We need a small indoor quadcopter with guarded propellers for our toy range, for kids who will fly it into everything. There's a second way to play: the same craft drops onto our foam hull and runs as a hovercraft, so there it has to fill the air cushion and also push and steer. The child changes it over by hand without tools, and a 2 N knock at its edge mustn't change it back.

In flying trim it should stay inside 110 x 110 mm in plan, leads included, and 35 mm in height, and weigh under 45 g ready to fly. It runs on a single 3.7 V lithium cell that a child can swap by hand, and should fly six minutes on it. It has to lift a 3 g toy-brick figure plugged on top (standard 4.8 mm studs at 8 mm pitch) and answer our 2.4 GHz handset at 40 m. A wall, a chair leg or a flat hand must not reach the blades from the side or from above. It should survive a 1 m fall onto a hard floor, whichever way up it lands. The hull locates the craft by one 4.2 mm hole, 3.5 mm deep; the rest of the hull can still be shaped around your layout.

We're toy moulders with our own injection presses and a small press shop, and we plan 200,000 a year. Our moulds open straight, with no sliding side cores, and assembly is hand work at a bench, so things should press, snap or drop in from one direction, with very few screws.

## Design

**What flying and hovering on a hull ask for**

1. **Lift.** I estimate 34 g for the craft. With the 3 g figure that is 37 g, or 9.3 g a rotor in hover. Climbing and steering need a good margin, so each rotor must give 15 g: 4 × 15 / 37 = 1.62 times the weight.

2. **Four rotors do both jobs.** On the hull something must blow down and something must push. Two extra pusher motors could push and steer, but at 1.9 g each they weigh more than the figure, before guards and wiring. Instead the front pair fills the cushion and the rear pair tilts up 90 degrees to push. A servo could tilt them, but the child is already holding the craft to fit it to the hull, so a hand does it.

3. **Rotor size.** The propellers are 36.5 mm, in rings 42.8 mm across, on centres 52 x 54 mm. With 30 mm propellers, hover power rises by about 36.5/30, or 22 %, and flight drops below five minutes. Stretching the layout to the full 110 mm would lengthen the lever from a rear foot to the craft's middle from 26 to 29.5 mm, just where a fall hurts most.

4. **Motors.** Each propeller sits directly on a 6 x 15 mm brushed coreless motor with bronze sleeve bearings. Hover needs about 0.46 mN·m against 0.5 rated. Full throttle needs 0.75 against a 0.9 peak, at 39,000 rpm. The motors press into 8 mm pods, where three ribs crush to grip the can. The pods reach 14 mm below the rings and serve as landing feet.

**Making the rear pair tilt and stay put**

5. **Hinge line through both rear motors.** A hinge ahead of the rings would be easier to reach. But a 13 N landing blow on a foot 22 mm behind it makes 286 N·mm and folds the craft. With the hinge through the motor axes, thrust and upright landings have no lever.

6. **One carrier.** Both rear rings, their pods and a 5.4 mm axle are one ABS moulding, so the rotors cannot tilt unequally. The rings leave only a 7.4 mm wide tail for the bearing: two saddles open toward the belly, with 0.1 mm of play a side, closed by a cap and one screw. Arches over the saddles and a web to the cap's boss stiffen the tail.

7. **Detent.** A 2 N knock at about 22 mm is 44 N·mm. Friction alone would wear and drift. A 0.4 mm spring-steel leaf presses on a tooth on the axle with about 9 N and holds the carrier against a stop at each end. At a friction of 0.28 I estimate 60 N·mm to leave the flying stop, or 2.7 N at the ring's edge, and 85 N·mm when tilted. The flying stop is the canopy's foot over the rings; the tilted stop is the frame's boss.

8. **Leads through the hinge.** The rear motor leads run in a groove 0.8 mm deep along the axle, wind round it inside the cap, and rise into a bow that gives the 5 mm the tilt takes up.

**Battery, electronics and covers**

9. **Cell under the belly.** Above the electronics, a 7 mm cell would raise the craft from 30.5 to 37.5 mm, over the limit. Between the feet that height is free. The 7 x 20 x 37 mm cell slides in from the right, against foam. It sits 3.7 mm ahead of centre because the rear rings would strike a centred one as they swing.

10. **Power.** Hover takes 3.6 A (13 W), and all four motors at peak torque take 6.8 A. The cell gives 8.75 A (350 mAh at 25C) and the plug carries 9 A. Pulling the plug is the switch. The aerial is a 31 mm wire, a quarter wave at 2.4 GHz.

11. **Guards.** The rings stop walls. A snap-in nylon grille of sixteen arched bars covers each propeller, with a small hoop over the hub. Below, a hoop moulded in one with the spokes runs midway between pod and ring. I take a child's fingertip as 8.6 mm across, like the toy trade's test finger for three years and up. Eight bars would leave it 14 mm at the rim and 18 mm in the middle, and bare spokes 15 mm below. With these bars and hoops no opening is wider than 7 mm, and the fingertip stops about 0.4 mm short of the blades at the rim, and further off elsewhere. They add 1 g. The tips clear the grille's rim by 0.8 mm (19.05 − 18.25).

12. **Canopy and hull peg.** The canopy snaps on at nose and tail and carries four brick studs. The hull peg is on its own snap-on clip, so a broken peg does not scrap the frame. It ends 0.3 mm above the feet, so the craft stands level without the hull.

**Making**

- Frame, carrier, canopy, axle cap and hull clip: injection-moulded ABS, walls mostly about 1 mm, in straight-opening moulds. The frame's belly plate follows the gaps between the rings, so the core can reach it through the open body.
- Grilles and propellers: injection-moulded PA6. It fills the 0.7 mm blades better than ABS.
- Detent leaf: stamped and bent from full-hard 301 strip, then tumbled.
- Cell pad: die-cut self-adhesive foam.
- Flight board: four-layer FR4, 0.8 mm thick.
- Bought: motors with leads and plugs, cell, connectors, four thread-forming screws.

**Assembly and service**

1. Press the front motors into the frame and stick in the pad.
2. Press the rear motors into the carrier, lay its axle in the saddles from the belly side, and fit cap and screw.
3. Solder the sockets to the board and tie the power lead with silicone.
4. Drop the board in, lay the leaf on it, drive three screws and plug in the motors.
5. Lay the power lead in its notch and snap on the canopy.
6. Press on the propellers, supporting the pods from below, then snap in the grilles and hull clip.
7. Plug in the cell and slide it home.

For service, the canopy unsnaps to reach the plugs, and a grille comes out to change a propeller.

**Check against the brief**

- Plan 110 x 110 mm: met. 94.8 x 96.8 mm over the rings, about 98 mm wide with the cell's lead.
- Height 35 mm: met, 30.5 mm from feet to studs.
- Mass 45 g: met on the 34 g estimate. A cautious tally by piece comes to about 39 g, also inside; to be weighed. The larger cell and wider tail must share the 6 g which that leaves. With the figure on, the motors' rated torque hovers at most 40 g (37 × 0.5 / 0.46), less what the finger guards cost in thrust, so a finished craft over 37 g needs stronger motors, and their extra weight comes out of the same 6 g.
- 3 g figure: 1.62 times the weight on estimated thrust, 1.43 if the craft comes out at 39 g, and only 1.25 with these motors if the added parts bring it to 45 g; to be tested with the finger guards on, as they cost thrust.
- Six minutes: missed. 0.35 Ah / 3.6 A is 5.8 minutes on the whole charge; landing with 10 % left gives 5.3, less what the finger guards cost. The cell must hold at least 0.40 Ah (3.6 × 0.1 / 0.9), more at 39 g; the room and weight it takes are to be worked out.
- Cell swapped by hand: by the drawn sizes yes, as the cell's 9 mm head stands clear of the bay's walls for finger and thumb (18.5 − 9.5). The pull that foam and plug ask of a child is to be tested. The cell must be home before the rotors are tilted, as a half-drawn cell blocks the right ring.
- Changeover by hand, holding against 2 N: 2.7 N estimated at the weaker end; to be tested, since it depends on friction. Between the stops the leaf is estimated to reach 1100 MPa at its screws, above the 965 MPa or so at which full-hard 301 can yield, and a set would weaken its hold. It must be made longer, or wider at the screws, and its force worked out again. Left well short of a stop, the carrier stays askew, so the board must sense both stops and keep the motors off between them.
- 1 m fall: missed. Landing on one rear foot alone, the narrow tail is estimated to yield from about 0.7 m, and a rear ring's outer edge, with nearly twice the lever, takes still less force; to be tested. The tail must be wider, with the rotors set further apart; how far, within 110 mm, has to be worked out and drop-tested, as the lever grows too.
- Blades guarded from walls, chair legs and a flat hand: met. By the drawn sizes an 8.6 mm fingertip can't reach them either, from above or below; a thinner one can. How far the bars give under a pushing finger, and the thrust that the closer guards cost, have to be tested.
- Brick studs: met, 4.8 mm at 8 mm pitch.
- Hull hole: met, with a 4.2 mm peg 3.2 mm long. The hull needs hollows, as the tilted rings dip nearly 7 mm below the feet.
- 40 m range: to be tested.
- Cushion, push and steering on the hull: to be tested with the hull.
- Straight-opening moulds and four screws: met.
- 200,000 a year: not shown. It takes 800,000 grilles and as many propellers, so mould cavities, press hours and bench time are to be worked out.
- Assembly from one direction: missed. The carrier, its cap and screw, and the hull clip go in from the belly, the cell and its plug from the side, and the rest from above. Can your bench accept turning the craft over and loading the cell sideways?

There is no fuse. A blocked rotor relies on the controller seeing the cell's voltage sag and cutting the throttle. If that fails, 3.4 A at 3.7 V heats the winding's 0.3 g of copper by about 100 °C a second, too fast for a fuse. Each motor needs an electronic cut-off on the board that trips between its 1.7 A peak and a blocked rotor's 3.4 A without the controller's help, and resets when the throttle is closed; its speed is to be tested.

The model that follows still lacks the motor cut-offs, stop sensing, wider tail, larger cell and less stressed leaf. All five hold up its release, as they can alter moulds, press tool or board, and so do the weighing and the thrust test with the finger guards on, which may alter the motors, and the test of the bars under a pushing finger, which may alter the grille's mould.

design.py (build123d, millimetres) builds the pieces and their assembly, and ends with product, the parts list, where each made piece names the folder of its shop programs. Its other words: bodies: what moves as one, the first standing still; joins: how the copies of a body hold; joints: a tree, each at 0 in the pose drawn; after: joints that move first; holds_by: the pair that keeps a setting, or hand, or load; lifted: off the floor for this move; flexible: thin and springy; stops: copies that meet at the end of a range; cables: drawn only; order: each copy with the way it comes from, and how far; show: about six seconds of the product at work; comes_out: pulls right out; bends: pressed aside as the other moves; in_place: wound, tied or threaded where it sits; yearly: how many are made in a year; spec: the ratings, loads, sizes and flows of such a product; drives: what moves each axis; balances: it walks, flies, swims or balances. Part 1 of 2:

FILE: design.py
"""Ring-guard mini quadcopter whose two rear rotors tilt up to push a hovercraft hull.

Pieces are drawn as the craft flies: X to its right, Y forward, Z up from the rings' lower edge."""

import math
from functools import cache

from build123d import *


WALL = 1
DRAFT, FINE_DRAFT = 1, 0.6
PLAY = 0.1  # a side, in the tilt bearing
LATCH_PLAY = 0.12  # behind every barb, so that it still drops in at 0.1 of moulding scatter

# Rotor pattern
ROTOR_X, ROTOR_Y = 26, 27

# Guard rings; angles run from straight outboard toward the nearer end of the craft
RING_H, RING_R = 7, 21
BAND_R, BAND_Z = 21.4, 4.5
SEAT_R, SEAT_Z = 20.4, 5.5
LUG_ANGLE, LUG_SPREAD = 40, 115
LUG_R, LUG_W, LUG_ROUND = 22.8, 8.2, 1.8
SLOT_R0, SLOT_R1, SLOT_W = 20.8, 21.85, 4.4
CATCH_W, CATCH_Z = 5.4, 1.1  # steps at the slot's ends for the grille's barbs
SPOKE_W, SPOKE_ROOT_H, SPOKE_TIP_H = 3, 2.6, 1.3
UNDER_HOOP_R = 12.45  # midway between collar and ring, so that no gap below the blades passes a child's finger
FRONT_LEAD_ANGLE, REAR_LEAD_ANGLE, SPOKE_SPREAD = 216, 180, 120
DUCT_W, DUCT_H = 1.4, 2.1  # groove for the motor leads in the inner spoke
KEEPER_R, KEEPER_L, KEEPER_GAP = 12.5, 2.4, 0.6
RAMP_R0, RAMP_R1 = 14, 19.5  # a rear spoke's groove grows shallow on its way to the axle
FAN_ANGLE, FAN_H, FAN_WEB_R, FAN_RIB_R = 28, 1.3, 10.8, 14.5
FAN_HOLE_D, FAN_HOLE_R, FAN_HOLE_ANGLE = 1.5, 9.2, 17

# Motors and pods
MOTOR_D, MOTOR_L, MOTOR_Z = 6, 15, -11.6
SHAFT_D, SHAFT_OUT = 0.8, 5
CAN_WALL, END_CAP_H = 0.3, 1
CAN_BORE = MOTOR_D - 2 * CAN_WALL
TUBE_D, BUSH_D, BUSH_L = 2, 1.6, 1.4
MAGNET_D, MAGNET_Z, MAGNET_L = 4.2, 4.2, 9
WINDING_D, WINDING_WALL, WINDING_Z, WINDING_L = 5.1, 0.3, 3, 11
COMMUTATOR_D, BRUSH_T = 1.4, 0.15
POD_D, POD_FOOT_Z, POD_ROUND = 8, -14, 1.8
POD_TOP_Z = DUCT_H + WALL
POD_GRIP, POD_FOOT_GRIP, POD_LEDGE_D = 0.12, 0.05, 4  # interference at the ribs, which crush, and at the slotted foot
RIB_FLANK, RIB_ANGLES = 45, (45, 180, 315)  # V ribs, whose crests give before the pod's wall does; straight, to hold the can over its whole length
COLLAR_D = 10
VENT_W, VENT_R, VENT_Z = 1.6, 2.7, -7.5
VENT_ANGLES = (74, 150, 210, 286)  # from the inner spoke
OUTLET_W = 3.4  # a fifth, toward that spoke, lets the leads and their plug out
GUSSET_R, GUSSET_Z = 9, -5

# Grille
RIM_R0, RIM_R1 = 19.05, 20.25
HOOP_R, HOOP_D = 9.6, 1.2
BARS, BAR_D, BAR_PHASE = 16, 1.1, 11  # close enough to stop a fingertip of 8.6
EYE_R, EYE_BARS = 4, 4  # small hoop over the hub, and the level bars that carry it
BAR_BEND_R, BAR_START, BAR_END = 5.2, 6, 80  # bend radius, and lean from upright at its two ends
TAB_W, TAB_T = 4.2, 0.85
PRONG_W, PRONG_BARB = 1, 0.5  # each tab is a fork whose barbs hook 0.4 along the rim, so that no twist of the rim frees them

# Propeller; rows are radius, width, blade angle and greatest thickness
PROP_R, BLADE_Z = 18.25, 6.6
HUB_D, HUB_Z0, HUB_Z1 = 3.2, 4, 9.6
HUB_BORE, HUB_BORE_Z = 0.75, 8.5  # the trade's bore for a 0.8 shaft, which stretches the hub for good; its floor sets the height
DIMPLE_D, DIMPLE_H = 1.2, 0.12  # sinks the scar of a pin gate, on each hub and on one stud
BLADE = [(0.9, 2, 28, 1.1), (3, 3.1, 28, 0.9), (5.5, 5.1, 27, 0.7), (8, 6.6, 24, 0.7), (10.5, 7.4, 20, 0.7), (13, 7.5, 17, 0.7),
         (15.2, 6.8, 15, 0.7), (16.8, 5.3, 13, 0.7), (17.8, 3.4, 12, 0.65), (PROP_R, 1.4, 12, 0.5)]  # as thin as the melt fills
BLADE_EDGE = 0.25  # a land on the trailing edge, so that it fills
# The aerofoil, nearly flat below: share of the width behind the leading edge, and height of back and face as shares of the thickness
AEROFOIL = [(0.03, 0.37, -0.17), (0.12, 0.7, -0.15), (0.33, 0.92, -0.08), (0.6, 0.9, -0.08), (0.85, 0.7, -0.14)]

# Body
ARM_X, NOSE_Y, TAIL_Y = 25.5, 29.1, -33
ARC_R = 22.3  # the body's hollow flank round each rear ring
TAIL_X = ROTOR_X - ARC_R
BARB_W, BARB_H = 3.2, 1.4

# Cell and its bay
CELL_L, CELL_W, CELL_T, CELL_WRAP_L = 37, 20, 7, 9
CELL_OUT = 27.5
TAPE_RIBS, TAPE_PITCH, SEAM_Y, SEAM_W, SEAM_H = 12, 1.5, 7.8, 0.5, 0.15  # ribs of the head's tape, and the pouch's folded side seams
BAY_Y, BAY_W, BAY_H = 3.7, 20.6, 8.3
BAY_Y0, BAY_Y1 = BAY_Y - BAY_W / 2, BAY_Y + BAY_W / 2
BAY_FRONT_W, BAY_REAR_W = 15.4, 19
TONGUE_X, TONGUE_Y, STOP_W = 18, 0.3, 6
BELLY_Z = -BAY_H - WALL
# Foam pad under the pouch: a cell of 7 squeezes it by 35 %, a thin one of 6.7 by 20 %. A ramp leads the cell onto it
PAD_X, PAD_L, PAD_W, PAD_T, PAD_CORNER = 1, 29, 6, 2, 1
PAD_RAMP_L, PAD_RAMP_W, PAD_RAMP_H = 2, 4, 1.1

# Hull clip
CLIP_Y, CLIP_L, CLIP_W, CLIP_T = 5.6, 32, 8.6, 1.2
CLIP_WINDOW_W, CLIP_WINDOW_L = 5.6, 3.2
CLIP_BARB, CLIP_TOP_Z = 0.65, 2.6
PEG_D, PEG_BORE, PEG_L = 4.2, 1.8, 3.2  # ends 0.3 short of the pods' feet

# Tilt joint
TILT, AXLE_D, AXLE_Z = 90, 5.4, 2
GROOVE_Z, LANE_X0, LANE_X1 = 0.1, 0.9, 2.6  # floor of the leads' groove in the axle, and the lane in which they leave it
TOOTH_R, TOOTH_T, TOOTH_W, TOOTH_ANGLE, TOOTH_ROUND = 4.7, 4.3, 2.9, 129, 0.6  # detent tooth; its angle runs from the nose over the top
ARCH_X, ARCH_Y, ARCH_Z, ARCH_TOP_Z = 1.65, -23.2, 3.3, 8.4  # arches that carry the tail over the saddles
CAP_SCREW_Y, CAP_BOSS_D, CAP_SPIGOT_H = -22.5, 3.4, 1.5
CAP_SCREW_D, CAP_SCREW_L, CAP_SCREW_HEAD = 1.7, 5, 4.8
WEB_SLOPE = 45  # back of the web between that boss and the tail's walls, up which the rear leads run
CAP_W, CAP_T, CAP_Y = 7.2, 2.4, -29.8
CAP_CROWN_D, CAP_TONGUE_W, CAP_H = 5.4, 3.6, 3
EAR_H, CRADLE_PLAY = 0.6, 0.05

# Detent leaf; from its two screws toward the tail, a straight run and the bend after it, three times
LEAF_Y, LEAF_T, LEAF_R, LEAF_HOLE_D = -13.2, 0.4, 1.6, 1.6
LEAF_HOLES = [(-2.5, 0), (2.5, 0)]
LEAF_RUNS = [(4.4, 25), (5, -75), (0.5, 100)]
LEAF_HEEL, LEAF_LIP, LEAF_CORNER = 2.5, 0.5, 1
LEAF_ROOT_W, LEAF_TIP_W, LEAF_TAPER = 9.4, 3, (1.8, 9.8)  # the taper's ends lie this far behind the screws

# Flight board
BOARD_Z, BOARD_T, BOARD_GAP = 3.2, 0.8, 0.4
BOARD_TOP = BOARD_Z + BOARD_T
BOARD_X, BOARD_Y0, BOARD_Y1 = 24, -19.4, 27.4
BOARD_SCREWS = [(0, 17), *[(x, LEAF_Y) for x, _ in LEAF_HOLES]]
SCREW_D, SCREW_L, BOSS_D, BOARD_HOLE_D = 1.4, 4, 3, 1.6
PILOT = 0.8
RAIL_W, HEEL_RIB_Y, REAR_LAMP_Y = 1.2, -11.7, -14.2  # ribs under the leaf, and the lamp between them
NOTCH_R, NOTCH_D = 22.7, 2.6  # the front leads rise past the board's edge, this far from their rotors
# Motor sockets and plugs: Molex PicoBlade 53047-0210 and 51021-0200, two poles at 1.25 mm pitch; plain blocks with a key
FRONT_HEADER, REAR_HEADER = (3.3, 10.5), (7.2, -6)
HEADER_W, HEADER_T, HEADER_H, HEADER_MATED_H, HEADER_WALL, HEADER_DEPTH = 4.25, 3.2, 4.2, 5.7, 0.5, 2.5
HEADER_PITCH, HEADER_PIN_X, HEADER_PIN_D, HEADER_HOLE_D = 1.25, 0.45, 0.35, 0.5
# Socket on the power lead, and the cell's plug: BT2.0, two round 1 mm pins at 2.0 mm pitch; their housings are plain blocks
SOCKET_X, SOCKET_Y, SOCKET_Z = 39, 0.5, 4.1  # its mouth hangs where the gap between the rings takes finger and thumb
SOCKET_W, SOCKET_H, SOCKET_L = 6, 4.4, 6.6
PIN_PITCH, PIN_D = 2, 1
PLUG_L, PLUG_IN, PLUG_W, PLUG_H, PLUG_GRIP = 9.6, 4.6, 4.8, 3.2, 0.015
# Solder pads of the power lead and the aerial, and the leads' sizes
POWER_PAD_X, POWER_HOLE_D, AERIAL_PAD = 19.2, 1.2, (-15.5, -3)
LEAD_D, LEAD_HOLE_D, LEAD_PITCH, CELL_LEAD_D = 0.6, 0.6, 0.64, 1.3
LEAD_Z, LEAD_BEND = 1.7, 2.1  # height in the spokes, and tightest bend
CELL_LOOP_SWING = 1.5  # both of the cell's leads are 40 long, so the red one, inside the loop, swings further up and down
POWER_Z = SOCKET_Z + SOCKET_H / 2
BEAD_X, BEAD_L, BEAD_W = 23, 1.6, 4.6  # strain relief of the power lead

# Canopy
CANOPY_WALL = 1.1
CROWN_Z, CROWN_R, TAIL_TOP_Z = 14.5, 76, 10.2
SKIRT_R, SKIRT_FRONT_LEAN, SKIRT_REAR_LEAN, CANOPY_ROUND = 20.6, 25, 12, 1.5
STUD_D, STUD_H, STUD_PITCH = 4.8, 2, 8  # toy-brick standard, 4.8 at 8 pitch; height above the crown
STUD_LID = 1.3
GATE_STUD = (-STUD_PITCH / 2, STUD_PITCH / 2)
LOOP_T, LOOP_BAR, LOOP_BAR_H, LOOP_WINDOW_W, LOOP_GRIP = 0.9, 1.2, 2.2, 3.8, 0.4
# Snap loops: which end, distance of its foot and of its shoulder from the middle, width, length of its window, height of its bar's top
LOOPS = [(1, 31.4, 26.4, 8.4, 2.1, 3), (-1, 35.9, 33.1, 7.4, 1.2, 2.2)]
KEY_L, KEY_T, KEY_Z = 1.6, 1.2, 5.6  # ribs that locate the canopy in the frame
FOOT_R, FOOT_Y, FOOT_H = 20.7, 5.3, 1.4  # the skirt's foot over each rear ring, from this far ahead of the axle

CRAFT_TOP = CROWN_Z + STUD_H
UP, DOWN = (0, 0, 1), (0, 0, -1)
FROM_BASE = (Align.CENTER, Align.CENTER, Align.MIN)


def lean(height, angle=DRAFT):
    return height * math.tan(math.radians(angle))


def polar(radius, angle):
    return radius * math.cos(math.radians(angle)), radius * math.sin(math.radians(angle))


def profile(points, plane=Plane.XZ):
    """A closed outline, by default of radius and height."""
    with BuildSketch(plane) as sketch:
        Polygon(*points, align=None)
    return sketch.sketch


def panel(x0, x1, y0, y1, z, corner=0):
    """A level rectangle at height z."""
    with BuildSketch(Plane.XY.offset(z)) as sketch:
        with Locations(((x0 + x1) / 2, (y0 + y1) / 2)):
            Rectangle(abs(x1 - x0), abs(y1 - y0))
        if corner:
            fillet(sketch.vertices(), corner)
    return sketch.sketch


def cone(r0, z0, r1, z1):
    with BuildPart() as part:
        revolve(profile([(0, z0), (r0, z0), (r1, z1), (0, z1)]), Axis.Z)
    return part.part


def dimple():
    return cone(DIMPLE_D / 2 - DIMPLE_H, -DIMPLE_H, DIMPLE_D / 2, 0)


def both_sides(y):
    return [(ROTOR_X, y), (-ROTOR_X, y)]


# ---- One guard ring with its pod, about the rotor's axis

LUG_ANGLES = [LUG_ANGLE + k * LUG_SPREAD for k in (-1, 0, 1)]


def turned_to(angles):
    return [Rot(0, 0, angle) for angle in angles]


@cache
def tab_slot():
    """Upper part of a lug's slot, with the notch through which the grille's tab leaves the rim."""
    with BuildPart() as slot:
        extrude(panel(SLOT_R0, SLOT_R1, -SLOT_W / 2, SLOT_W / 2, CATCH_Z), SEAT_Z - CATCH_Z, dir=UP, taper=-DRAFT)
        ease = lean(SEAT_Z - CATCH_Z)
        extrude(panel(RIM_R0, SLOT_R1 + ease, -SLOT_W / 2 - ease, SLOT_W / 2 + ease, SEAT_Z), RING_H - SEAT_Z, dir=UP, taper=-DRAFT)
    return slot.part


@cache
def pod_bore(lead_angle):
    """The motor's seat: drafted, with straight ribs, a lead-in, a ledge, and room for the leads below."""
    ledge, floor, lead_in = POD_LEDGE_D / 2, POD_FOOT_Z + WALL, POD_TOP_Z - 0.7
    seat, grip = (MOTOR_D - POD_FOOT_GRIP) / 2, (MOTOR_D - POD_GRIP) / 2
    mouth = seat + lean(POD_TOP_Z - MOTOR_Z, FINE_DRAFT)
    with BuildPart() as bore:
        section = [(0, floor), (ledge - 0.4, floor), (ledge, floor + 0.4), (ledge, MOTOR_Z), (seat, MOTOR_Z), (mouth, POD_TOP_Z), (0, POD_TOP_Z)]
        revolve(profile(section, Plane.XZ.rotated((0, 0, lead_angle + 90))), Axis.Z)
        with BuildPart(mode=Mode.PRIVATE) as rib:
            root = lean(WALL, RIB_FLANK)
            extrude(profile([(grip, 0), (grip + WALL, -root), (grip + WALL, root)], Plane.XY.offset(MOTOR_Z)), POD_TOP_Z - MOTOR_Z, dir=UP)
            extrude(profile([(grip - 0.1, lead_in), (mouth + 0.1, POD_TOP_Z), (grip - 0.1, POD_TOP_Z)]), WALL, both=True, mode=Mode.SUBTRACT)
        with Locations(turned_to(lead_angle + angle for angle in RIB_ANGLES)):
            add(rib.part, mode=Mode.SUBTRACT)
    return bore.part


@cache
def pod_vents(lead_angle):
    with BuildPart() as vents:
        vent, outlet = (extrude(panel(r, POD_D, -width / 2, width / 2, POD_FOOT_Z), VENT_Z - POD_FOOT_Z, dir=UP, taper=DRAFT, mode=Mode.PRIVATE)
                        for r, width in ((VENT_R, VENT_W), (POD_LEDGE_D / 2 - 0.7, OUTLET_W)))
        with Locations(turned_to(lead_angle + angle for angle in VENT_ANGLES)):
            add(vent)
        with Locations(Rot(0, 0, lead_angle)):
            add(outlet)
    return vents.part


@cache
def gussets():
    """Two webs from the pod to the inner spoke, between which the leads climb."""
    side, root = DUCT_W / 2 + WALL, POD_D / 2 - 0.6
    with BuildPart() as part:
        extrude(profile([(root, 0), (root, GUSSET_Z), (POD_D / 2 + 0.2, GUSSET_Z), (GUSSET_R, 0)]), side, both=True)
        extrude(panel(0, 2 * GUSSET_R, -side, side, 0), -GUSSET_Z, dir=DOWN, taper=FINE_DRAFT, mode=Mode.INTERSECT)
        extrude(panel(0, 2 * GUSSET_R, -DUCT_W / 2, DUCT_W / 2, 0), -GUSSET_Z, dir=DOWN, taper=-FINE_DRAFT, mode=Mode.SUBTRACT)
    return part.part


@cache
def lead_duct(end):
    """The groove under the inner spoke, along +X from the pod to radius end."""
    with BuildPart() as duct:
        extrude(panel(POD_D / 2 + 0.3, end, -DUCT_W / 2, DUCT_W / 2, 0), DUCT_H, dir=UP, taper=FINE_DRAFT)
    return duct.part


@cache
def keeper_window():
    """The window over the hook that keeps the leads in their groove."""
    with BuildPart() as window:
        extrude(panel(KEEPER_R - KEEPER_L / 2, KEEPER_R + KEEPER_L / 2, -DUCT_W / 2, DUCT_W / 2, 0), RING_H, dir=UP, taper=-FINE_DRAFT)
    return window.part


@cache
def guard(lead_angle):
    inner = RING_R - WALL
    with BuildPart() as part:
        revolve(profile([(0, 0), (RING_R - lean(BAND_Z), 0), (RING_R, BAND_Z), (BAND_R - lean(RING_H - BAND_Z), BAND_Z), (BAND_R, RING_H), (0, RING_H)]), Axis.Z)
        lug = extrude(panel(LUG_R - 4 * LUG_ROUND, LUG_R, -LUG_W / 2, LUG_W / 2, RING_H, LUG_ROUND), RING_H, dir=DOWN, taper=FINE_DRAFT, mode=Mode.PRIVATE)
        with Locations(turned_to(LUG_ANGLES)):
            add(lug)
        revolve(profile([(0, 0), (inner - lean(SEAT_Z), 0), (inner, SEAT_Z), (SEAT_R, SEAT_Z), (SEAT_R + lean(RING_H - SEAT_Z), RING_H), (0, RING_H)]), Axis.Z, mode=Mode.SUBTRACT)
        catch = extrude(panel(SLOT_R0, SLOT_R1, -CATCH_W / 2, CATCH_W / 2, 0), CATCH_Z, dir=UP, mode=Mode.PRIVATE)
        with Locations(turned_to(LUG_ANGLES)):
            add([tab_slot(), catch], mode=Mode.SUBTRACT)

        # Pod with its round foot, vents and collar
        foot = POD_D / 2 - 0.05
        with BuildSketch(Plane.XZ) as pod:
            Polygon((0, POD_FOOT_Z), (foot, POD_FOOT_Z), (foot + lean(-POD_FOOT_Z, FINE_DRAFT), 0), (COLLAR_D / 2, 0), (COLLAR_D / 2, SPOKE_TIP_H),
                    (POD_D / 2 + 0.2, POD_TOP_Z), (0, POD_TOP_Z), align=None)
            fillet(pod.vertices().group_by(Axis.Y)[0].sort_by(Axis.X)[-1], POD_ROUND)
        revolve(axis=Axis.Z)
        add(pod_vents(lead_angle), mode=Mode.SUBTRACT)

        # Two plain spokes, and the inner one with its hook for the leads
        root, tip = POD_D / 2 - 0.7, inner + 0.3
        spoke = extrude(profile([(root, 0), (tip, 0), (tip, SPOKE_TIP_H), (root, SPOKE_ROOT_H)]), SPOKE_W / 2, both=True, mode=Mode.PRIVATE)
        with Locations(turned_to((lead_angle - SPOKE_SPREAD, lead_angle + SPOKE_SPREAD))):
            add(spoke)
        revolve(sleeve(2 * UNDER_HOOP_R + WALL, 2 * UNDER_HOOP_R - WALL, 0, SPOKE_TIP_H), Axis.Z)  # the leads' window and groove cut through it
        side = DUCT_W / 2 + WALL
        channel = extrude(panel(root, tip, -side, side, 0), POD_TOP_Z, dir=UP, taper=DRAFT, mode=Mode.PRIVATE)
        keeper = extrude(panel(KEEPER_R - KEEPER_L / 2, KEEPER_R + KEEPER_L / 2, -side, DUCT_W / 2 - KEEPER_GAP, 0), WALL, dir=DOWN, mode=Mode.PRIVATE)
        with Locations(Rot(0, 0, lead_angle)):
            add([channel, keeper, gussets()])
            add(keeper_window(), mode=Mode.SUBTRACT)
        add(pod_bore(lead_angle), mode=Mode.SUBTRACT)
    return part.part


# ---- Frame

FRONT_DUCT_END = BAND_R + 0.4
FRONT_DUCT = Pos(ROTOR_X, ROTOR_Y) * Rot(0, 0, FRONT_LEAD_ANGLE)
INNER_FRONT_R = BAND_R + 0.1


def star(inset, front_r, front_lean):
    """The body between the four rings, inset from its outer faces, as high as the rings."""
    with BuildPart() as part:
        extrude(panel(inset - ARM_X, ARM_X - inset, TAIL_Y + inset, NOSE_Y - inset, RING_H), RING_H, dir=DOWN, taper=DRAFT)
        flank = ARC_R + inset
        with Locations(both_sides(-ROTOR_Y)):
            add(cone(flank + lean(RING_H), 0, flank, RING_H), mode=Mode.SUBTRACT)
        for side in (1, -1):
            section = [(side * (ROTOR_X - flank - lean(RING_H)), 0), (side * ROTOR_X, 0), (side * ROTOR_X, RING_H), (side * (ROTOR_X - flank), RING_H)]
            extrude(profile(section, Plane.XZ.offset(ROTOR_Y)), ROTOR_Y, dir=(0, -1, 0), mode=Mode.SUBTRACT)
        with Locations(both_sides(ROTOR_Y)):
            add(cone(front_r + front_lean, 0, front_r, RING_H), mode=Mode.SUBTRACT)
    return part.part


@cache
def frame_room():
    return star(WALL, INNER_FRONT_R, lean(RING_H))


@cache
def belly_outline():
    """The plate under the cell. It fits between the rings, so that the core reaches it through the body."""
    rear, stop = BAY_REAR_W / 2, -CELL_L / 2
    with BuildSketch(Plane.XY.offset(-BAY_H)) as plate:
        Polygon((rear, BAY_Y0), (rear, BAY_Y0 + 2), (TONGUE_X, TONGUE_Y), (TONGUE_X, BAY_Y1), (stop, BAY_Y1), (stop, TONGUE_Y), (-rear, BAY_Y0 + 1), (-rear, BAY_Y0), align=None)
        with Locations(both_sides(ROTOR_Y)):
            Circle(INNER_FRONT_R + 0.3, mode=Mode.SUBTRACT)
        fillet(plate.vertices().group_by(Axis.X)[-1], 2)
    return plate.sketch


@cache
def bay_walls():
    """Front wall, rear wall and end stop of the bay; all lean out toward the body."""
    ease, stop, lap = lean(-BELLY_Z), -CELL_L / 2, 0.03
    walls = [[panel(ease - width / 2, width / 2 - ease, y - way * lap, y + way * WALL, BELLY_Z), panel(-width / 2, width / 2, y + way * ease, y + way * (WALL + ease), 0)]
             for y, way, width in ((BAY_Y1, 1, BAY_FRONT_W), (BAY_Y0, -1, BAY_REAR_W))]
    walls.append([panel(stop + lap, stop - WALL, BAY_Y - STOP_W / 2 + ease, BAY_Y + STOP_W / 2 - ease, BELLY_Z),
                  panel(stop - ease, stop - WALL - ease, BAY_Y - STOP_W / 2, BAY_Y + STOP_W / 2, 0)])
    with BuildPart():
        return tuple(loft(sections, ruled=True, mode=Mode.PRIVATE) for sections in walls)


@cache
def saddle():
    """The right-hand bearing of the axle, open toward the belly, with a lead-in."""
    r = AXLE_D / 2 + PLAY
    with BuildPart() as part:
        with BuildSketch(Plane.YZ.offset(ARCH_X - 0.1)):
            with Locations((-ROTOR_Y, AXLE_Z)):
                Circle(r)
                Polygon((-r - 0.3, -AXLE_Z), (r + 0.3, -AXLE_Z), (r + 0.03, 0.3 - AXLE_Z), (r, 0), (-r, 0), (-r - 0.03, 0.3 - AXLE_Z), align=None)
        extrude(amount=4 * WALL)
    return part.part


@cache
def saddle_arch():
    """Doubles the right wall of the tail over its saddle, and rises into the canopy. The leads pass under it."""
    end, inside = TAIL_Y + WALL / 2, TAIL_X - WALL - 0.12
    with BuildPart() as arch:
        extrude(profile([(ARCH_X, ARCH_Z), (TAIL_X - WALL / 2, ARCH_Z), (TAIL_X - WALL / 2, RING_H), (inside, RING_H), (inside - lean(ARCH_TOP_Z - RING_H, 6), ARCH_TOP_Z),
                         (ARCH_X + lean(ARCH_TOP_Z - ARCH_Z, FINE_DRAFT), ARCH_TOP_Z)], Plane.XZ.offset(-ARCH_Y)), ARCH_Y - end, dir=(0, -1, 0))
        side = [(ARCH_Y, ARCH_Z), (ARCH_Y - 0.1, RING_H), (ARCH_Y - 1.2, ARCH_TOP_Z), (end + 2.6, ARCH_TOP_Z), (end + 1, RING_H), (end, RING_H), (end, ARCH_Z)]
        extrude(profile(side, Plane.YZ), TAIL_X, dir=(1, 0, 0), mode=Mode.INTERSECT)
    return arch.part


@cache
def under_arch():
    """The leads' room under the right arch, which widens toward the belly."""
    wall = WALL + lean(RING_H - ARCH_Z)
    with BuildPart() as room:
        extrude(panel(ARCH_X, TAIL_X, TAIL_Y + wall, ARCH_Y, ARCH_Z), ARCH_Z, dir=DOWN, taper=-FINE_DRAFT)
        flank, slant = ARC_R + wall, lean(ARCH_Z, FINE_DRAFT)
        with Locations((ROTOR_X, -ROTOR_Y)):
            add(cone(flank - slant, 0, flank, ARCH_Z), mode=Mode.SUBTRACT)
        side = [(ROTOR_X - flank + slant, 0), (ROTOR_X, 0), (ROTOR_X, ARCH_Z), (ROTOR_X - flank, ARCH_Z)]
        extrude(profile(side, Plane.XZ.offset(ROTOR_Y)), ROTOR_Y, dir=(0, -1, 0), mode=Mode.SUBTRACT)
    return room.part


@cache
def power_notch():
    """The power lead leaves the right arm under the canopy's rim."""
    mouth, sill = (PIN_PITCH + CELL_LEAD_D) / 2 + 0.1, POWER_Z - CELL_LEAD_D / 2 - 0.05
    with BuildPart() as notch:
        extrude(panel(ARM_X - 2 * WALL, ARM_X + 1, SOCKET_Y - mouth, SOCKET_Y + mouth, sill), RING_H - sill, dir=UP, taper=-DRAFT)
    return notch.part


@cache
def nose_notch():
    side, sill = ROTOR_X - INNER_FRONT_R - 0.05, LOOPS[0][-1] + BARB_H
    with BuildPart() as notch:
        extrude(panel(-side, side, NOSE_Y - 2 * WALL, NOSE_Y + 1, sill), RING_H - sill, dir=UP)
    return notch.part


def loop_slope(foot, shoulder, bar):
    """Run of a snap loop's slope for each millimetre of height."""
    return (foot - shoulder) / (TAIL_TOP_Z - bar)


def make_frame():
    ease, stop = lean(-BELLY_Z), -CELL_L / 2
    with BuildPart() as frame:
        with Locations((ROTOR_X, ROTOR_Y)):
            add(guard(FRONT_LEAD_ANGLE))
        mirror(about=Plane.YZ)
        add(star(0, SEAT_R + 0.2, 0))
        add(frame_room(), mode=Mode.SUBTRACT)

        # Floors of the four arms; the lamps glow through those of nose and tail
        rear, front, corner, floor_end = BAY_Y0 - ease, BAY_Y1 + ease, BAY_REAR_W / 2 + 0.3, ARCH_Y + 0.1
        with BuildSketch(mode=Mode.PRIVATE) as floor:
            add(panel(-ARM_X, ARM_X, floor_end, NOSE_Y, 0))
            Polygon((corner, rear), (corner, rear + 1), (TONGUE_X + 0.5, TONGUE_Y - 1), (TONGUE_X + 0.5, front), (stop - ease, front),
                    (stop - ease, TONGUE_Y - 1.5), (-corner, rear), align=None, mode=Mode.SUBTRACT)
        add(extrude(floor.sketch, WALL, dir=UP, mode=Mode.PRIVATE) & frame_room())

        # Battery bay: belly plate, front and rear wall, end stop
        extrude(belly_outline(), WALL, dir=DOWN)
        add(list(bay_walls()))
        crest = PAD_X + PAD_L / 2 + 0.3
        ramp = [(crest, -BAY_H), (crest + PAD_RAMP_L, -BAY_H), (crest + 0.6, PAD_RAMP_H - BAY_H), (crest, PAD_RAMP_H - BAY_H)]
        extrude(profile(ramp, Plane.XZ.offset(-BAY_Y)), PAD_RAMP_W / 2, both=True)

        # Windows for the hull clip's legs
        for way in (1, -1):
            leg = CLIP_Y + way * (CLIP_L / 2 - CLIP_T - 0.1)
            extrude(panel(-CLIP_W / 2, CLIP_W / 2, leg, leg + way * (CLIP_T + CLIP_BARB + 0.1), 0), WALL, dir=UP, mode=Mode.SUBTRACT)

        # Bosses and rests of the board
        with Locations(BOARD_SCREWS):
            add(cone(BOSS_D / 2 + lean(BOARD_Z), 0, BOSS_D / 2, BOARD_Z))
        for side in (1, -1):
            extrude(panel(side * (ARM_X - WALL / 2), side * (BOARD_X - 1.4), SOCKET_Y - 0.6, SOCKET_Y + 0.6, WALL), BOARD_Z - WALL, dir=UP)

        # Two rails take the leaf's load to the cap's boss, and a rib under its heel to the flanks
        outer, inner = (LEAF_HOLES[1][0] + way * RAIL_W / 2 for way in (1, -1))
        rail = [(RAIL_W, CAP_SCREW_Y), (outer, LEAF_Y), (inner, LEAF_Y), (RAIL_W / 2, BOARD_Y0)]
        extrude(profile([*rail, *[(-x, y) for x, y in rail[::-1]]], Plane.XY.offset(WALL)), BOARD_Z - WALL, dir=UP)
        heel = extrude(panel(-ARM_X, ARM_X, HEEL_RIB_Y - WALL / 2, HEEL_RIB_Y + WALL / 2, WALL), BOARD_Z - WALL, dir=UP, mode=Mode.PRIVATE)
        add(heel & frame_room())
        with Locations(BOARD_SCREWS):
            Cylinder(PILOT * SCREW_D / 2, BOARD_Z, align=FROM_BASE, mode=Mode.SUBTRACT)

        # A web ties the cap's boss to the tail's walls, for a fall onto one rear foot
        ridge = floor_end + (BOARD_Z - WALL) / lean(1, WEB_SLOPE)
        web = extrude(profile([(floor_end, WALL), (ridge + WALL, WALL), (ridge + WALL, BOARD_Z), (ridge, BOARD_Z)], Plane.YZ), ARM_X, both=True, mode=Mode.PRIVATE)
        add(web & frame_room())

        # The cap's boss, with a spigot that locates it; the tooth comes down on its sloping top at the end of the tilt
        with Locations((0, CAP_SCREW_Y)):
            add([cone(CAP_BOSS_D / 2, 0, CAP_BOSS_D / 2 - lean(BOARD_Z, FINE_DRAFT), BOARD_Z), cone(CAP_BOSS_D / 2 - lean(CAP_SPIGOT_H, 3), -CAP_SPIGOT_H, CAP_BOSS_D / 2, 0)])
            Cylinder(PILOT * CAP_SCREW_D / 2, 2 * BOARD_Z, mode=Mode.SUBTRACT)
        with BuildSketch(Plane.YZ):
            with Locations(Pos(-ROTOR_Y, AXLE_Z) * Rot(0, 0, TOOTH_ANGLE - TILT)):
                Rectangle(2 * TOOTH_R, TOOTH_T, align=(Align.MIN, Align.CENTER))
        extrude(amount=CAP_BOSS_D / 2, both=True, mode=Mode.SUBTRACT)
        add([saddle_arch(), saddle_arch().mirror(Plane.YZ)])

        # The right arm opens for the power lead, and the nose is low under the canopy's slope
        add([power_notch(), nose_notch()], mode=Mode.SUBTRACT)

        # Barbs for the canopy's loops. A bar rises as its loop spreads, so their undersides rise with it
        for (way, foot, shoulder, _, _, bar), wall in zip(LOOPS, (NOSE_Y, -TAIL_Y)):
            root, seat, low = wall - WALL / 2, foot - LOOP_BAR, bar + LATCH_PLAY
            tip, high = seat + LOOP_GRIP, low + LOOP_GRIP * loop_slope(foot, shoulder, bar)
            barb = [(root, low), (seat, low), (tip, high), (tip, high + 0.3), (tip - LOOP_GRIP, bar + BARB_H), (root, bar + BARB_H)]
            extrude(profile([(way * y, z) for y, z in barb], Plane.YZ), BARB_W / 2, both=True)

        for cut in (FRONT_DUCT * lead_duct(FRONT_DUCT_END), saddle(), under_arch()):
            add([cut, cut.mirror(Plane.YZ)], mode=Mode.SUBTRACT)
    return frame.part


# ---- Rear carrier, about the middle of its axle

REAR_RING = Pos(ROTOR_X, 0)
HUB_W = AXLE_D + 1.4
AXLE_END = ROTOR_X - RAMP_R1
HUB_R = ARC_R - PLAY  # the hubs are spherical about the rings' centres, to clear the flanks at every tilt


@cache
def rear_guard():
    """A rear ring: the front one turned end for end, with a fan of ribs that braces the axle."""
    with BuildPart() as part:
        add(guard(REAR_LEAD_ANGLE).mirror(Plane.XZ))
        reach = RING_R - WALL / 2
        with BuildSketch() as fan:
            Circle(FAN_RIB_R + WALL / 2)
            Circle(FAN_RIB_R - WALL / 2, mode=Mode.SUBTRACT)
            Circle(FAN_WEB_R)
            Polygon((0, 0), polar(reach, REAR_LEAD_ANGLE - FAN_ANGLE), polar(reach, REAR_LEAD_ANGLE + FAN_ANGLE), align=None, mode=Mode.INTERSECT)
            with PolarLocations(reach / 2, 2, REAR_LEAD_ANGLE - FAN_ANGLE, 4 * FAN_ANGLE):
                Rectangle(reach, WALL)
            with PolarLocations(FAN_HOLE_R, 2, REAR_LEAD_ANGLE - FAN_HOLE_ANGLE, 4 * FAN_HOLE_ANGLE):
                Circle(FAN_HOLE_D / 2, mode=Mode.SUBTRACT)
            Circle(POD_D / 2, mode=Mode.SUBTRACT)
        extrude(amount=FAN_H)

        # The inner spoke deepens toward the axle
        side, top = DUCT_W / 2 + WALL - lean(POD_TOP_Z), AXLE_Z + AXLE_D / 2
        with BuildPart(mode=Mode.PRIVATE) as ridge:
            extrude(profile([(-POD_D / 2 - 0.2, POD_TOP_Z), (-reach, POD_TOP_Z), (-reach, top), (-RAMP_R0 - 2, top)]), side, both=True)
            extrude(panel(-2 * reach, 0, -side, side, POD_TOP_Z), top, dir=UP, taper=DRAFT, mode=Mode.INTERSECT)
            add(Rot(0, 0, REAR_LEAD_ANGLE) * keeper_window(), mode=Mode.SUBTRACT)
        add(ridge.part)
    return part.part


@cache
def rear_duct():
    """The right-hand leads' groove. It runs out shallow along the axle's belly side, and turns forward inside the bearing."""
    low = AXLE_Z - AXLE_D
    with BuildPart() as duct:
        floor = [(ROTOR_X - POD_D / 2 - 0.3, DUCT_H), (ROTOR_X - RAMP_R0, DUCT_H), (AXLE_END, GROOVE_Z), (LANE_X0, GROOVE_Z)]
        extrude(profile([*floor, (LANE_X0, low), (AXLE_END + 1, low), (AXLE_END + 1, 0), (floor[0][0], 0)]), DUCT_W, both=True)
        side = DUCT_W / 2 + lean(-low, FINE_DRAFT)
        extrude(panel(0, ROTOR_X, -side, side, low), DUCT_H - low, dir=UP, taper=FINE_DRAFT, mode=Mode.INTERSECT)
        turn = [(LANE_X0, 0), (TAIL_X, 0), (TAIL_X, DUCT_W / 2 - 0.1), (LANE_X1, DUCT_W), (LANE_X1, AXLE_D / 2), (LANE_X0, AXLE_D / 2)]
        extrude(profile(turn, Plane.XY.offset(low)), GROOVE_Z - low, dir=UP)
    return duct.part


@cache
def hub_blank():
    with BuildPart() as blank:
        extrude(panel(-1, ROTOR_X, -HUB_W / 2, HUB_W / 2, RING_H), RING_H, dir=DOWN, taper=DRAFT)
    return blank.part


@cache
def tooth_outline():
    """The detent's tooth. The leaf's nose bears on its front flank in flight, and on its rear flank when tilted."""
    with BuildSketch() as tooth:
        Rectangle(2 * TOOTH_R, TOOTH_T, align=(Align.MIN, Align.CENTER))
        Circle(TOOTH_R, mode=Mode.INTERSECT)
        fillet(tooth.vertices().filter_by(lambda v: v.X > 1 and abs(v.Y) > 1), TOOTH_ROUND)
    return Plane.YZ * Pos(0, AXLE_Z) * Rot(0, 0, TOOTH_ANGLE) * tooth.sketch


@cache
def tooth_blank():
    """The tooth's width, with its draft."""
    with BuildPart() as blank:
        extrude(panel(-TOOTH_W / 2, TOOTH_W / 2, -2 * TOOTH_R, TOOTH_R, AXLE_Z), TOOTH_R, dir=UP, taper=FINE_DRAFT)
    return blank.part


@cache
def axle_section():
    """Half the right-hand axle in plan: it runs through the ring's wall, and tapers into the spoke."""
    tip = DUCT_W / 2 + 0.5
    return profile([(0, 0), (0, AXLE_D / 2), (AXLE_END - 0.5, AXLE_D / 2), (AXLE_END + 2.5, tip), (AXLE_END + 2.5, 0)], Plane.XY.offset(AXLE_Z))


def make_rear_carrier():
    with BuildPart() as hub:
        add(hub_blank())
        with Locations((ROTOR_X, 0, AXLE_Z)):
            Sphere(HUB_R, mode=Mode.INTERSECT)
        with Locations(REAR_RING):
            Cylinder(SEAT_R + 0.2, RING_H, align=FROM_BASE, mode=Mode.SUBTRACT)
    with BuildPart() as carrier:
        with Locations(REAR_RING):
            add(rear_guard())
        add(hub.part)
        revolve(axle_section(), Axis((0, 0, AXLE_Z), (1, 0, 0)))
        add(rear_duct(), mode=Mode.SUBTRACT)
        mirror(about=Plane.YZ)
        add(extrude(tooth_outline(), TOOTH_W, both=True, mode=Mode.PRIVATE) & tooth_blank())
    return carrier.part


@cache
def cap_hollow():
    """The cap's two cradles, the room between them in which the leads wind round the axle, and the seat of spigot and screw."""
    r = AXLE_D / 2
    with BuildPart() as hollow:
        for radius, half in ((r + CRADLE_PLAY, TAIL_X), (r + LEAD_D + 0.2, LANE_X1)):
            with BuildSketch(Plane.YZ):
                with Locations((-ROTOR_Y, AXLE_Z)):
                    Circle(radius)
            extrude(amount=half, both=True)
        with Locations((0, CAP_SCREW_Y)):
            add(cone(CAP_BOSS_D / 2, -CAP_SPIGOT_H, CAP_BOSS_D / 2 + lean(CAP_SPIGOT_H, 3), 0))
            Cylinder(CAP_SCREW_D / 2 + 0.1, 2 * CAP_H)
    return hollow.part


def make_axle_cap():
    """Closes both saddles; its ears enter them."""
    r = AXLE_D / 2
    with BuildPart() as cap:
        for round_d, width, rear, corner, height in ((CAP_W - 0.2, CAP_W, CAP_Y, 0.6, CAP_T), (CAP_CROWN_D, CAP_TONGUE_W, CAP_Y + 0.6, 1.2, CAP_H)):
            with BuildSketch():
                with Locations((0, CAP_SCREW_Y)):
                    Circle(round_d / 2)
                add(panel(-width / 2, width / 2, rear, CAP_SCREW_Y + 1, 0, corner))
            extrude(amount=-height, taper=DRAFT)
        for side in (1, -1):
            extrude(panel(side * LANE_X1, side * CAP_W / 2, -ROTOR_Y - r + 0.5 * PLAY, -ROTOR_Y + r - 0.5 * PLAY, 0, 0.3), EAR_H, dir=UP)
        add(cap_hollow(), mode=Mode.SUBTRACT)
    return cap.part


@cache
def leaf_line():
    """The leaf's middle line, from its heel past the screws to its lip."""
    with BuildLine() as line:
        last = Line((LEAF_HEEL, LEAF_T / 2), (0, LEAF_T / 2))
        for run, bend in LEAF_RUNS:
            last = PolarLine(last @ 1, run, direction=last % 1)
            last = JernArc(last @ 1, last % 1, LEAF_R + LEAF_T / 2, -bend)
        PolarLine(last @ 1, LEAF_LIP, direction=last % 1)
    return Plane.YZ * line.wire()


def make_detent_leaf():
    """Drawn free: the tooth lifts its nose 1.1 mm on the stops, with 9 N, and 1.9 mm between them, with 18 N and 1100 MPa at the screws."""
    wide, narrow = LEAF_TAPER
    edge = [(LEAF_ROOT_W / 2, LEAF_HEEL), (LEAF_ROOT_W / 2, -wide), (LEAF_TIP_W / 2, -narrow), (LEAF_TIP_W / 2, -3 * narrow)]
    with BuildPart() as leaf:
        with BuildSketch(Plane(leaf_line() @ 0, x_dir=(1, 0, 0), z_dir=(0, -1, 0))):
            Rectangle(2 * LEAF_ROOT_W, LEAF_T)
        sweep(path=leaf_line())
        with BuildSketch() as plan:
            Polygon(*edge, *[(-x, y) for x, y in edge[::-1]], align=None)
            fillet(plan.vertices().group_by(Axis.Y)[-1], LEAF_CORNER)
        extrude(amount=RING_H, both=True, mode=Mode.INTERSECT)
        with Locations(LEAF_HOLES):
            Hole(LEAF_HOLE_D / 2)
    return leaf.part


# ---- Canopy

def beyond_slope(loop, inset):
    """Side view of all that lies outside the sloping nose or tail."""
    way, foot, shoulder, _, _, bar = loop
    run = loop_slope(foot, shoulder, bar)
    face = foot - inset * math.hypot(1, run)
    low, top = bar - LOOP_BAR_H - 1, CRAFT_TOP + 1
    return profile([(way * y, z) for y, z in [(face, low), (2 * foot, low), (2 * foot, top), (face - run * (top - bar), top), (face, bar)]], Plane.YZ)


@cache
def canopy_skin(inset=0):
    """The crowned star and its square tail, inset from their outer faces."""
    nose, tail = (beyond_slope(loop, inset) for loop in LOOPS)
    rounding, height = CANOPY_ROUND - inset, CRAFT_TOP - RING_H
    with BuildPart() as crown:
        extrude(panel(inset - ARM_X, ARM_X - inset, 1.5 - ROTOR_Y, 2 * ROTOR_Y, RING_H), height, dir=UP, taper=3 * DRAFT)
        with Locations((0, 0, CROWN_Z - CROWN_R)):
            Sphere(CROWN_R - inset, rotation=(0, 90, 0), mode=Mode.INTERSECT)
        for y, foot, slant in ((ROTOR_Y, SKIRT_R, SKIRT_FRONT_LEAN), (-ROTOR_Y, ARC_R, SKIRT_REAR_LEAN)):
            r = foot + inset / math.cos(math.radians(slant))
            with Locations([Pos(x, y) * Rot(0, 0, math.copysign(90, y)) for x in (ROTOR_X, -ROTOR_X)]):
                add(cone(r, RING_H, r + lean(height, slant), CRAFT_TOP), mode=Mode.SUBTRACT)
        extrude(nose, 2 * ROTOR_X, both=True, mode=Mode.SUBTRACT)
        fillet(crown.faces().filter_by(GeomType.SPHERE)[0].edges().sort_by(Axis.Y)[1:], rounding)
    with BuildPart() as block:
        side = TAIL_X + 0.1 - inset
        extrude(panel(-side, side, -2 * ROTOR_Y, -ROTOR_Y / 2, RING_H), TAIL_TOP_Z - inset - RING_H, dir=UP, taper=6)
        extrude(tail, ROTOR_X, both=True, mode=Mode.SUBTRACT)
        fillet(block.faces().sort_by(Axis.Z)[-1].edges().sort_by(Axis.Y)[:3], rounding - 0.2)
    with BuildPart() as skin:
        add([crown.part, block.part])
    return skin.part


@cache
def canopy_keys():
    """Four ribs that drop inside the frame's walls, one toward each ring."""
    with BuildPart() as keys:
        for y, wall in ((ROTOR_Y, INNER_FRONT_R), (-ROTOR_Y, ARC_R + WALL)):
            r, height = wall + 0.1, CROWN_Z - KEY_Z
            with BuildPart(mode=Mode.PRIVATE) as rib:
                extrude(profile([(r + 0.5, KEY_Z), (r + KEY_L, KEY_Z), (r + KEY_L + lean(height), CROWN_Z), (r - CANOPY_WALL / 2, CROWN_Z),
                                 (r - CANOPY_WALL / 2, RING_H + 0.1), (r, RING_H + 0.1), (r, KEY_Z + 0.7)]), CANOPY_WALL, both=True)
                extrude(panel(0, 2 * r, -KEY_T / 2, KEY_T / 2, CROWN_Z), height, dir=DOWN, taper=FINE_DRAFT, mode=Mode.INTERSECT)
            with Locations([Pos(x, y) * Rot(0, 0, math.degrees(math.atan2(-y, -x))) for x in (ROTOR_X, -ROTOR_X)]):
                add(rib.part)
        below = extrude(panel(-ROTOR_X, ROTOR_X, -ROTOR_Y, ROTOR_Y, RING_H), RING_H, dir=DOWN, mode=Mode.PRIVATE)
        add(canopy_skin(CANOPY_WALL / 2) + below, mode=Mode.INTERSECT)
    return keys.part


@cache
def skirt_foot():
    """The flared foot that covers the gap ahead of the right rear ring, and is its stop in flight. The ring swings down and away from under it."""
    with BuildPart() as foot:
        section = [(FOOT_R, RING_H), (ARC_R + 0.8, RING_H), (ARC_R + 0.8, RING_H + FOOT_H), (ARC_R + 0.2, RING_H + FOOT_H), (FOOT_R + 0.1, RING_H + 0.8)]
        revolve(profile(section), Axis.Z)
        extrude(panel(-ROTOR_X, ARM_X - 0.2 - ROTOR_X, FOOT_Y, ROTOR_Y, RING_H), FOOT_H, dir=UP, taper=3 * DRAFT, mode=Mode.INTERSECT)
    return Pos(ROTOR_X, -ROTOR_Y) * foot.part


def make_canopy():
    with BuildPart() as canopy:
        add(canopy_skin())
        with Locations((0, 0, CROWN_Z - CANOPY_WALL)):
            with GridLocations(STUD_PITCH, STUD_PITCH, 2, 2):
                Cylinder(STUD_D / 2, STUD_H + CANOPY_WALL, align=FROM_BASE)
        fillet(canopy.edges().group_by(Axis.Z)[-1], 0.3)
        add(canopy_skin(CANOPY_WALL), mode=Mode.SUBTRACT)
        with Locations((0, 0, RING_H)):
            with GridLocations(STUD_PITCH, STUD_PITCH, 2, 2):
                Cylinder(STUD_D / 2 - CANOPY_WALL, CRAFT_TOP - STUD_LID - RING_H, align=FROM_BASE, mode=Mode.SUBTRACT)
        with Locations((*GATE_STUD, CRAFT_TOP)):
            add(dimple(), mode=Mode.SUBTRACT)
        for way, foot, shoulder, width, window, bar in LOOPS:
            run = loop_slope(foot, shoulder, bar)
            inner, high = foot - LOOP_T * math.hypot(1, run), run * (RING_H - bar)
            back, low = foot - LOOP_BAR, bar - LOOP_BAR_H
            side = [(back + LOOP_GRIP + 0.1, low), (foot, low), (foot, bar), (foot - high, RING_H), (inner - high, RING_H),
                    (back, bar - (back - inner) / run), (back, low + 0.9)]
            extrude(profile([(way * y, z) for y, z in side], Plane.YZ), width / 2, both=True)
            arch = back - window
            extrude(panel(-LOOP_WINDOW_W / 2, LOOP_WINDOW_W / 2, way * arch, way * (foot + 3), bar, 1.1), CRAFT_TOP, dir=UP, mode=Mode.SUBTRACT)
        add([canopy_keys(), skirt_foot(), skirt_foot().mirror(Plane.YZ)])
    return canopy.part


# ---- Grille, about the rotor's axis, with its middle tab along +X

RIM_Z = (SEAT_Z + RING_H) / 2


def bar_line():
    """Radius and height of a bar's centre line: its foot in the rim, the middle and end of its bend, and the hoop."""
    foot = (RIM_R0 + RIM_R1) / 2
    run, rise = polar(BAR_BEND_R, BAR_START)
    centre = (foot - run, RIM_Z - rise)
    bend = [polar(BAR_BEND_R, angle) for angle in (BAR_START, (BAR_START + BAR_END) / 2, BAR_END)]
    points = [(centre[0] + r, centre[1] + z) for r, z in bend]
    return [*points, (HOOP_R, points[-1][1] + lean(points[-1][0] - HOOP_R, 90 - BAR_END))]


TAB_R1, TAB_HOOK_Z, TAB_ROOT_Z = SLOT_R1 - 0.05, CATCH_Z - LATCH_PLAY, RING_H - WALL


@cache
def tab_blank():
    """A tab's width, and its draft above the barbs."""
    with BuildPart() as blank:
        base = panel(0, TAB_R1, -TAB_W / 2, TAB_W / 2, TAB_HOOK_Z)
        extrude(base, RING_H - TAB_HOOK_Z, dir=UP, taper=FINE_DRAFT)
        extrude(base, TAB_HOOK_Z, dir=DOWN)
    return blank.part


@cache
def tab_fork():
    """The gap between a tab's prongs."""
    gap, root = TAB_W / 2 - PRONG_W + 0.1, TAB_W / 2 - PRONG_W - 0.1
    with BuildPart() as fork:
        with BuildSketch(Plane.YZ.offset(SLOT_R0)) as side:
            Polygon((-gap, 0), (gap, 0), (root, TAB_ROOT_Z), (-root, TAB_ROOT_Z), align=None)
            fillet(side.vertices().group_by(Axis.Y)[-1], 0.5)
        extrude(amount=2 * WALL)
    return fork.part


def make_grille():
    foot, middle, shoulder, crown = bar_line()
    with BuildPart() as bar:
        with BuildLine(Plane.XZ) as path:
            ThreePointArc(foot, middle, shoulder)
            Line(shoulder, crown)
        with BuildSketch(Plane((foot[0], 0, foot[1]), x_dir=(path.line % 0).cross(Vector(0, 1, 0)), z_dir=path.line % 0)):
            Circle(BAR_D / 2)
        sweep()
    with BuildPart() as tab:
        inner, root, side = TAB_R1 - TAB_T, RIM_R1 - 0.4, TAB_W / 2
        extrude(profile([(root, RING_H), (root, TAB_ROOT_Z), (inner - lean(TAB_ROOT_Z, FINE_DRAFT), TAB_ROOT_Z), (inner, 0), (LUG_R, 0), (LUG_R, RING_H)]), TAB_W, both=True)
        add(tab_blank(), mode=Mode.INTERSECT)
        barb = [(side, 0), (side + PRONG_BARB, TAB_HOOK_Z - 0.2), (side + PRONG_BARB, TAB_HOOK_Z), (side, TAB_HOOK_Z)]
        for way in (1, -1):
            extrude(profile([(way * y, z) for y, z in barb], Plane.YZ.offset(inner)), TAB_T, dir=(1, 0, 0))
        add(tab_fork(), mode=Mode.SUBTRACT)
    with BuildPart() as grille:
        revolve(profile([(RIM_R0, SEAT_Z), (RIM_R1, SEAT_Z), (RIM_R1, RING_H), (RIM_R0, RING_H)]), Axis.Z)
        # Both hoops are six-sided in section, widest at half height, where the mould parts
        half, flat, level = HOOP_D / 2, HOOP_D / 3, crown[1]
        for r in (HOOP_R, EYE_R):
            revolve(profile([(r - flat, level - half), (r + flat, level - half), (r + half, level), (r + flat, level + half), (r - flat, level + half), (r - half, level)]), Axis.Z)
        with Locations((0, 0, level)):
            with PolarLocations((HOOP_R + EYE_R) / 2, EYE_BARS, BAR_PHASE + 180 / BARS):
                Box(HOOP_R - EYE_R, BAR_D, BAR_D)
        with PolarLocations(0, BARS, BAR_PHASE):
            add(bar.part)
        with Locations(turned_to((-LUG_SPREAD, 0, LUG_SPREAD))):
            add(tab.part)
    return grille.part


# ---- Propellers; hand is 1 for anticlockwise seen from above

def blade_section(hand, radius, width, angle, thickness):
    def point(share, height):
        ahead = (0.5 - share) * width
        return Vector(hand * ahead, BLADE_Z + lean(ahead, angle) + height * thickness)

    land = BLADE_EDGE / thickness / 2
    rows = [*AEROFOIL, (1, land, -land)]
    outline = [*[point(share, back) for share, back, _ in rows[::-1]], point(0, 0), *[point(share, face) for share, _, face in rows]]
    steps = [*[-share**0.5 for share, *_ in rows[::-1]], 0, *[share**0.5 for share, *_ in rows]]
    with BuildSketch(Plane.YZ.offset(radius)) as section:
        with BuildLine():
            add(Edge.make_spline(outline, parameters=steps))
            Line(outline[-1], outline[0])
        make_face()
    return section.sketch


def propeller(hand):
    with BuildPart() as blade:
        loft([blade_section(hand, *row) for row in BLADE])
    with BuildPart() as part:
        waist = HUB_D / 2
        with BuildSketch(Plane.XZ) as hub:
            Polygon((0, HUB_Z0), (waist - lean(BLADE_Z - HUB_Z0, 2), HUB_Z0), (waist, BLADE_Z), (waist - lean(HUB_Z1 - BLADE_Z, 2), HUB_Z1), (0, HUB_Z1), align=None)
            fillet(hub.vertices().group_by(Axis.Y)[-1].sort_by(Axis.X)[-1], 0.9)
        revolve(axis=Axis.Z)
        with Locations((0, 0, HUB_Z1)):
            add(dimple(), mode=Mode.SUBTRACT)
        with PolarLocations(0, 2):
            add(blade.part)
        bore = HUB_BORE / 2
        revolve(profile([(0, HUB_Z0), (bore + 0.3, HUB_Z0), (bore, HUB_Z0 + 0.4), (bore, HUB_BORE_Z), (0, HUB_BORE_Z)]), Axis.Z, mode=Mode.SUBTRACT)
    return part.part


def make_propeller_ccw():
    return propeller(1)


def make_propeller_cw():
    return propeller(-1)


# ---- Hull clip, about its middle

CLIP_BASE_Z, CLIP_HOOK_Z = BELLY_Z - CLIP_T, WALL + LATCH_PLAY
CLIP_INNER = CLIP_L / 2 - CLIP_T
CLIP_EASE = lean(CLIP_HOOK_Z - CLIP_BASE_Z, FINE_DRAFT)


@cache
def clip_window():
    """The front window of the strap, which runs up the leg to free its barb."""
    with BuildPart() as window:
        extrude(panel(-CLIP_WINDOW_W / 2, CLIP_WINDOW_W / 2, CLIP_INNER - CLIP_WINDOW_L, CLIP_INNER + CLIP_EASE, CLIP_BASE_Z),
                CLIP_HOOK_Z - CLIP_BASE_Z, dir=UP, taper=FINE_DRAFT)
    return window.part

def make_hull_clip():
    with BuildPart() as clip:
        extrude(panel(-CLIP_W / 2, CLIP_W / 2, CLIP_INNER - CLIP_EASE, CLIP_L / 2 + CLIP_EASE, CLIP_BASE_Z), CLIP_TOP_Z - CLIP_BASE_Z, dir=UP, taper=FINE_DRAFT)
        root, tip = CLIP_INNER + 0.3, CLIP_INNER - CLIP_BARB
        barb = [(root, CLIP_HOOK_Z), (tip, CLIP_HOOK_Z), (tip, CLIP_HOOK_Z + 0.4), (CLIP_INNER + 0.1, CLIP_TOP_Z), (root, CLIP_TOP_Z)]
        extrude(profile(barb, Plane.YZ), CLIP_WINDOW_W / 2 - 0.3, both=True)
        mirror(about=Plane.XZ)
        extrude(panel(-CLIP_W / 2, CLIP_W / 2, -CLIP_INNER, CLIP_INNER, CLIP_BASE_Z), CLIP_T, dir=UP, taper=FINE_DRAFT)
        add([clip_window(), clip_window().mirror(Plane.XZ)], mode=Mode.SUBTRACT)

        # The peg that plugs into the hull
        outer, bore, end, ease = PEG_D / 2, PEG_BORE / 2, CLIP_BASE_Z - PEG_L, lean(PEG_L)
        revolve(profile([(bore - ease, CLIP_BASE_Z), (outer, CLIP_BASE_Z), (outer - ease, end + 0.3), (outer - ease - 0.3, end), (bore, end)]), Axis.Z)
    return clip.part


# ---- Board and foam pad

@cache
def board_outline():
    with BuildSketch() as outline:
        add(panel(-BOARD_X, BOARD_X, BOARD_Y0, BOARD_Y1, 0))
        with Locations(both_sides(ROTOR_Y)):
            Circle(INNER_FRONT_R + BOARD_GAP, mode=Mode.SUBTRACT)
        with Locations(both_sides(-ROTOR_Y)):
            Circle(ARC_R + WALL + BOARD_GAP, mode=Mode.SUBTRACT)
        fillet(outline.vertices(), 0.8)
        x, y = polar(NOTCH_R, FRONT_LEAD_ANGLE)
        with Locations([Pos(side * (ROTOR_X + x), ROTOR_Y + y) * Rot(0, 0, side * FRONT_LEAD_ANGLE) for side in (1, -1)]):
            RectangleRounded(NOTCH_D, NOTCH_D, NOTCH_D / 4, mode=Mode.SUBTRACT)
    return outline.sketch


POWER_PADS = [(POWER_PAD_X, SOCKET_Y + side * PIN_PITCH / 2) for side in (-1, 1)]
HEADER_PINS = [(HEADER_PIN_X, side * HEADER_PITCH / 2) for side in (-1, 1)]


def header_place(side, end):
    """A motor's socket on the board; its pins lie toward the motor."""
    x, y = FRONT_HEADER if end > 0 else REAR_HEADER
    return Pos(side * x, y) * Rot(0, 0, 90 - 90 * side)


def make_flight_board():
    with BuildPart() as board:
        extrude(board_outline(), BOARD_T, dir=UP)
        with Locations(BOARD_SCREWS):
            Hole(BOARD_HOLE_D / 2)
        with Locations(POWER_PADS):
            Hole(POWER_HOLE_D / 2)
        with Locations([header_place(side, end) for side in (1, -1) for end in (1, -1)]):
            with Locations(HEADER_PINS):
                Hole(HEADER_HOLE_D / 2)
        with Locations(AERIAL_PAD):
            Hole(LEAD_HOLE_D / 2)
    return board.part


def make_cell_pad():
    with BuildPart() as pad:
        extrude(panel(-PAD_L / 2, PAD_L / 2, -PAD_W / 2, PAD_W / 2, 0, PAD_CORNER), PAD_T, dir=UP)
    return pad.part


# ---- Bought parts

def sleeve(outer, bore, z0, z1):
    return profile([(bore / 2, z0), (outer / 2, z0), (outer / 2, z1), (bore / 2, z1)])


def make_motor_can():
    """The drawn steel can, which closes the magnet's circuit, with its central tube."""
    with BuildPart() as can:
        Cylinder(MOTOR_D / 2, MOTOR_L, align=FROM_BASE)
        fillet(can.edges().group_by(Axis.Z)[-1], CAN_WALL)
        chamfer(can.edges().group_by(Axis.Z)[0], CAN_WALL / 2)
        revolve(sleeve(CAN_BORE, 0, 0, MOTOR_L - CAN_WALL), Axis.Z, mode=Mode.SUBTRACT)
        revolve(sleeve(TUBE_D, 0, MAGNET_Z, MOTOR_L), Axis.Z)
        revolve(sleeve(BUSH_D, 0, MAGNET_Z, MOTOR_L), Axis.Z, mode=Mode.SUBTRACT)
    return can.part


def make_motor_magnet():
    with BuildPart() as magnet:
        revolve(sleeve(MAGNET_D, TUBE_D, MAGNET_Z, MAGNET_Z + MAGNET_L), Axis.Z)
    return magnet.part


def make_motor_bearing():
    """An oil-filled bronze sleeve; one sits at each end of the tube."""
    with BuildPart() as bush:
        revolve(sleeve(BUSH_D, SHAFT_D + 0.03, 0, BUSH_L), Axis.Z)
    return bush.part


def make_motor_end_cap():
    """Takes the shaft's end load, and carries the two brushes."""
    with BuildPart() as cap:
        revolve(sleeve(CAN_BORE, 0, 0, END_CAP_H), Axis.Z)
        with GridLocations(COMMUTATOR_D + BRUSH_T, 0, 2, 1):
            Box(BRUSH_T, 2, WINDING_Z - 0.6, align=FROM_BASE)
    return cap.part


def make_motor_shaft():
    with BuildPart() as shaft:
        revolve(sleeve(SHAFT_D, 0, END_CAP_H, MOTOR_L + SHAFT_OUT), Axis.Z)
        chamfer(shaft.edges().filter_by(GeomType.CIRCLE), 0.1)
    return shaft.part


def make_motor_winding():
    """The self-supporting copper cup on its commutator."""
    with BuildPart() as winding:
        revolve(sleeve(COMMUTATOR_D, SHAFT_D, END_CAP_H + 0.3, MAGNET_Z - 0.1), Axis.Z)
        revolve(sleeve(WINDING_D, SHAFT_D, WINDING_Z, WINDING_Z + 0.7), Axis.Z)
        revolve(sleeve(WINDING_D, WINDING_D - 2 * WINDING_WALL, WINDING_Z, WINDING_Z + WINDING_L), Axis.Z)
    return winding.part


def make_cell():
    """The pouch, along +X from its blind end."""
    with BuildPart() as cell:
        extrude(panel(0, CELL_L - CELL_WRAP_L, -CELL_W / 2, CELL_W / 2, 0), CELL_T, dir=DOWN)
        fillet(cell.edges().filter_by(Axis.X) + cell.edges().group_by(Axis.X)[0], 1)
        with Locations([(0, side * SEAM_Y, -CELL_T) for side in (1, -1)]):
            Box(2 * CELL_L, SEAM_W, 2 * SEAM_H, mode=Mode.SUBTRACT)
    return cell.part
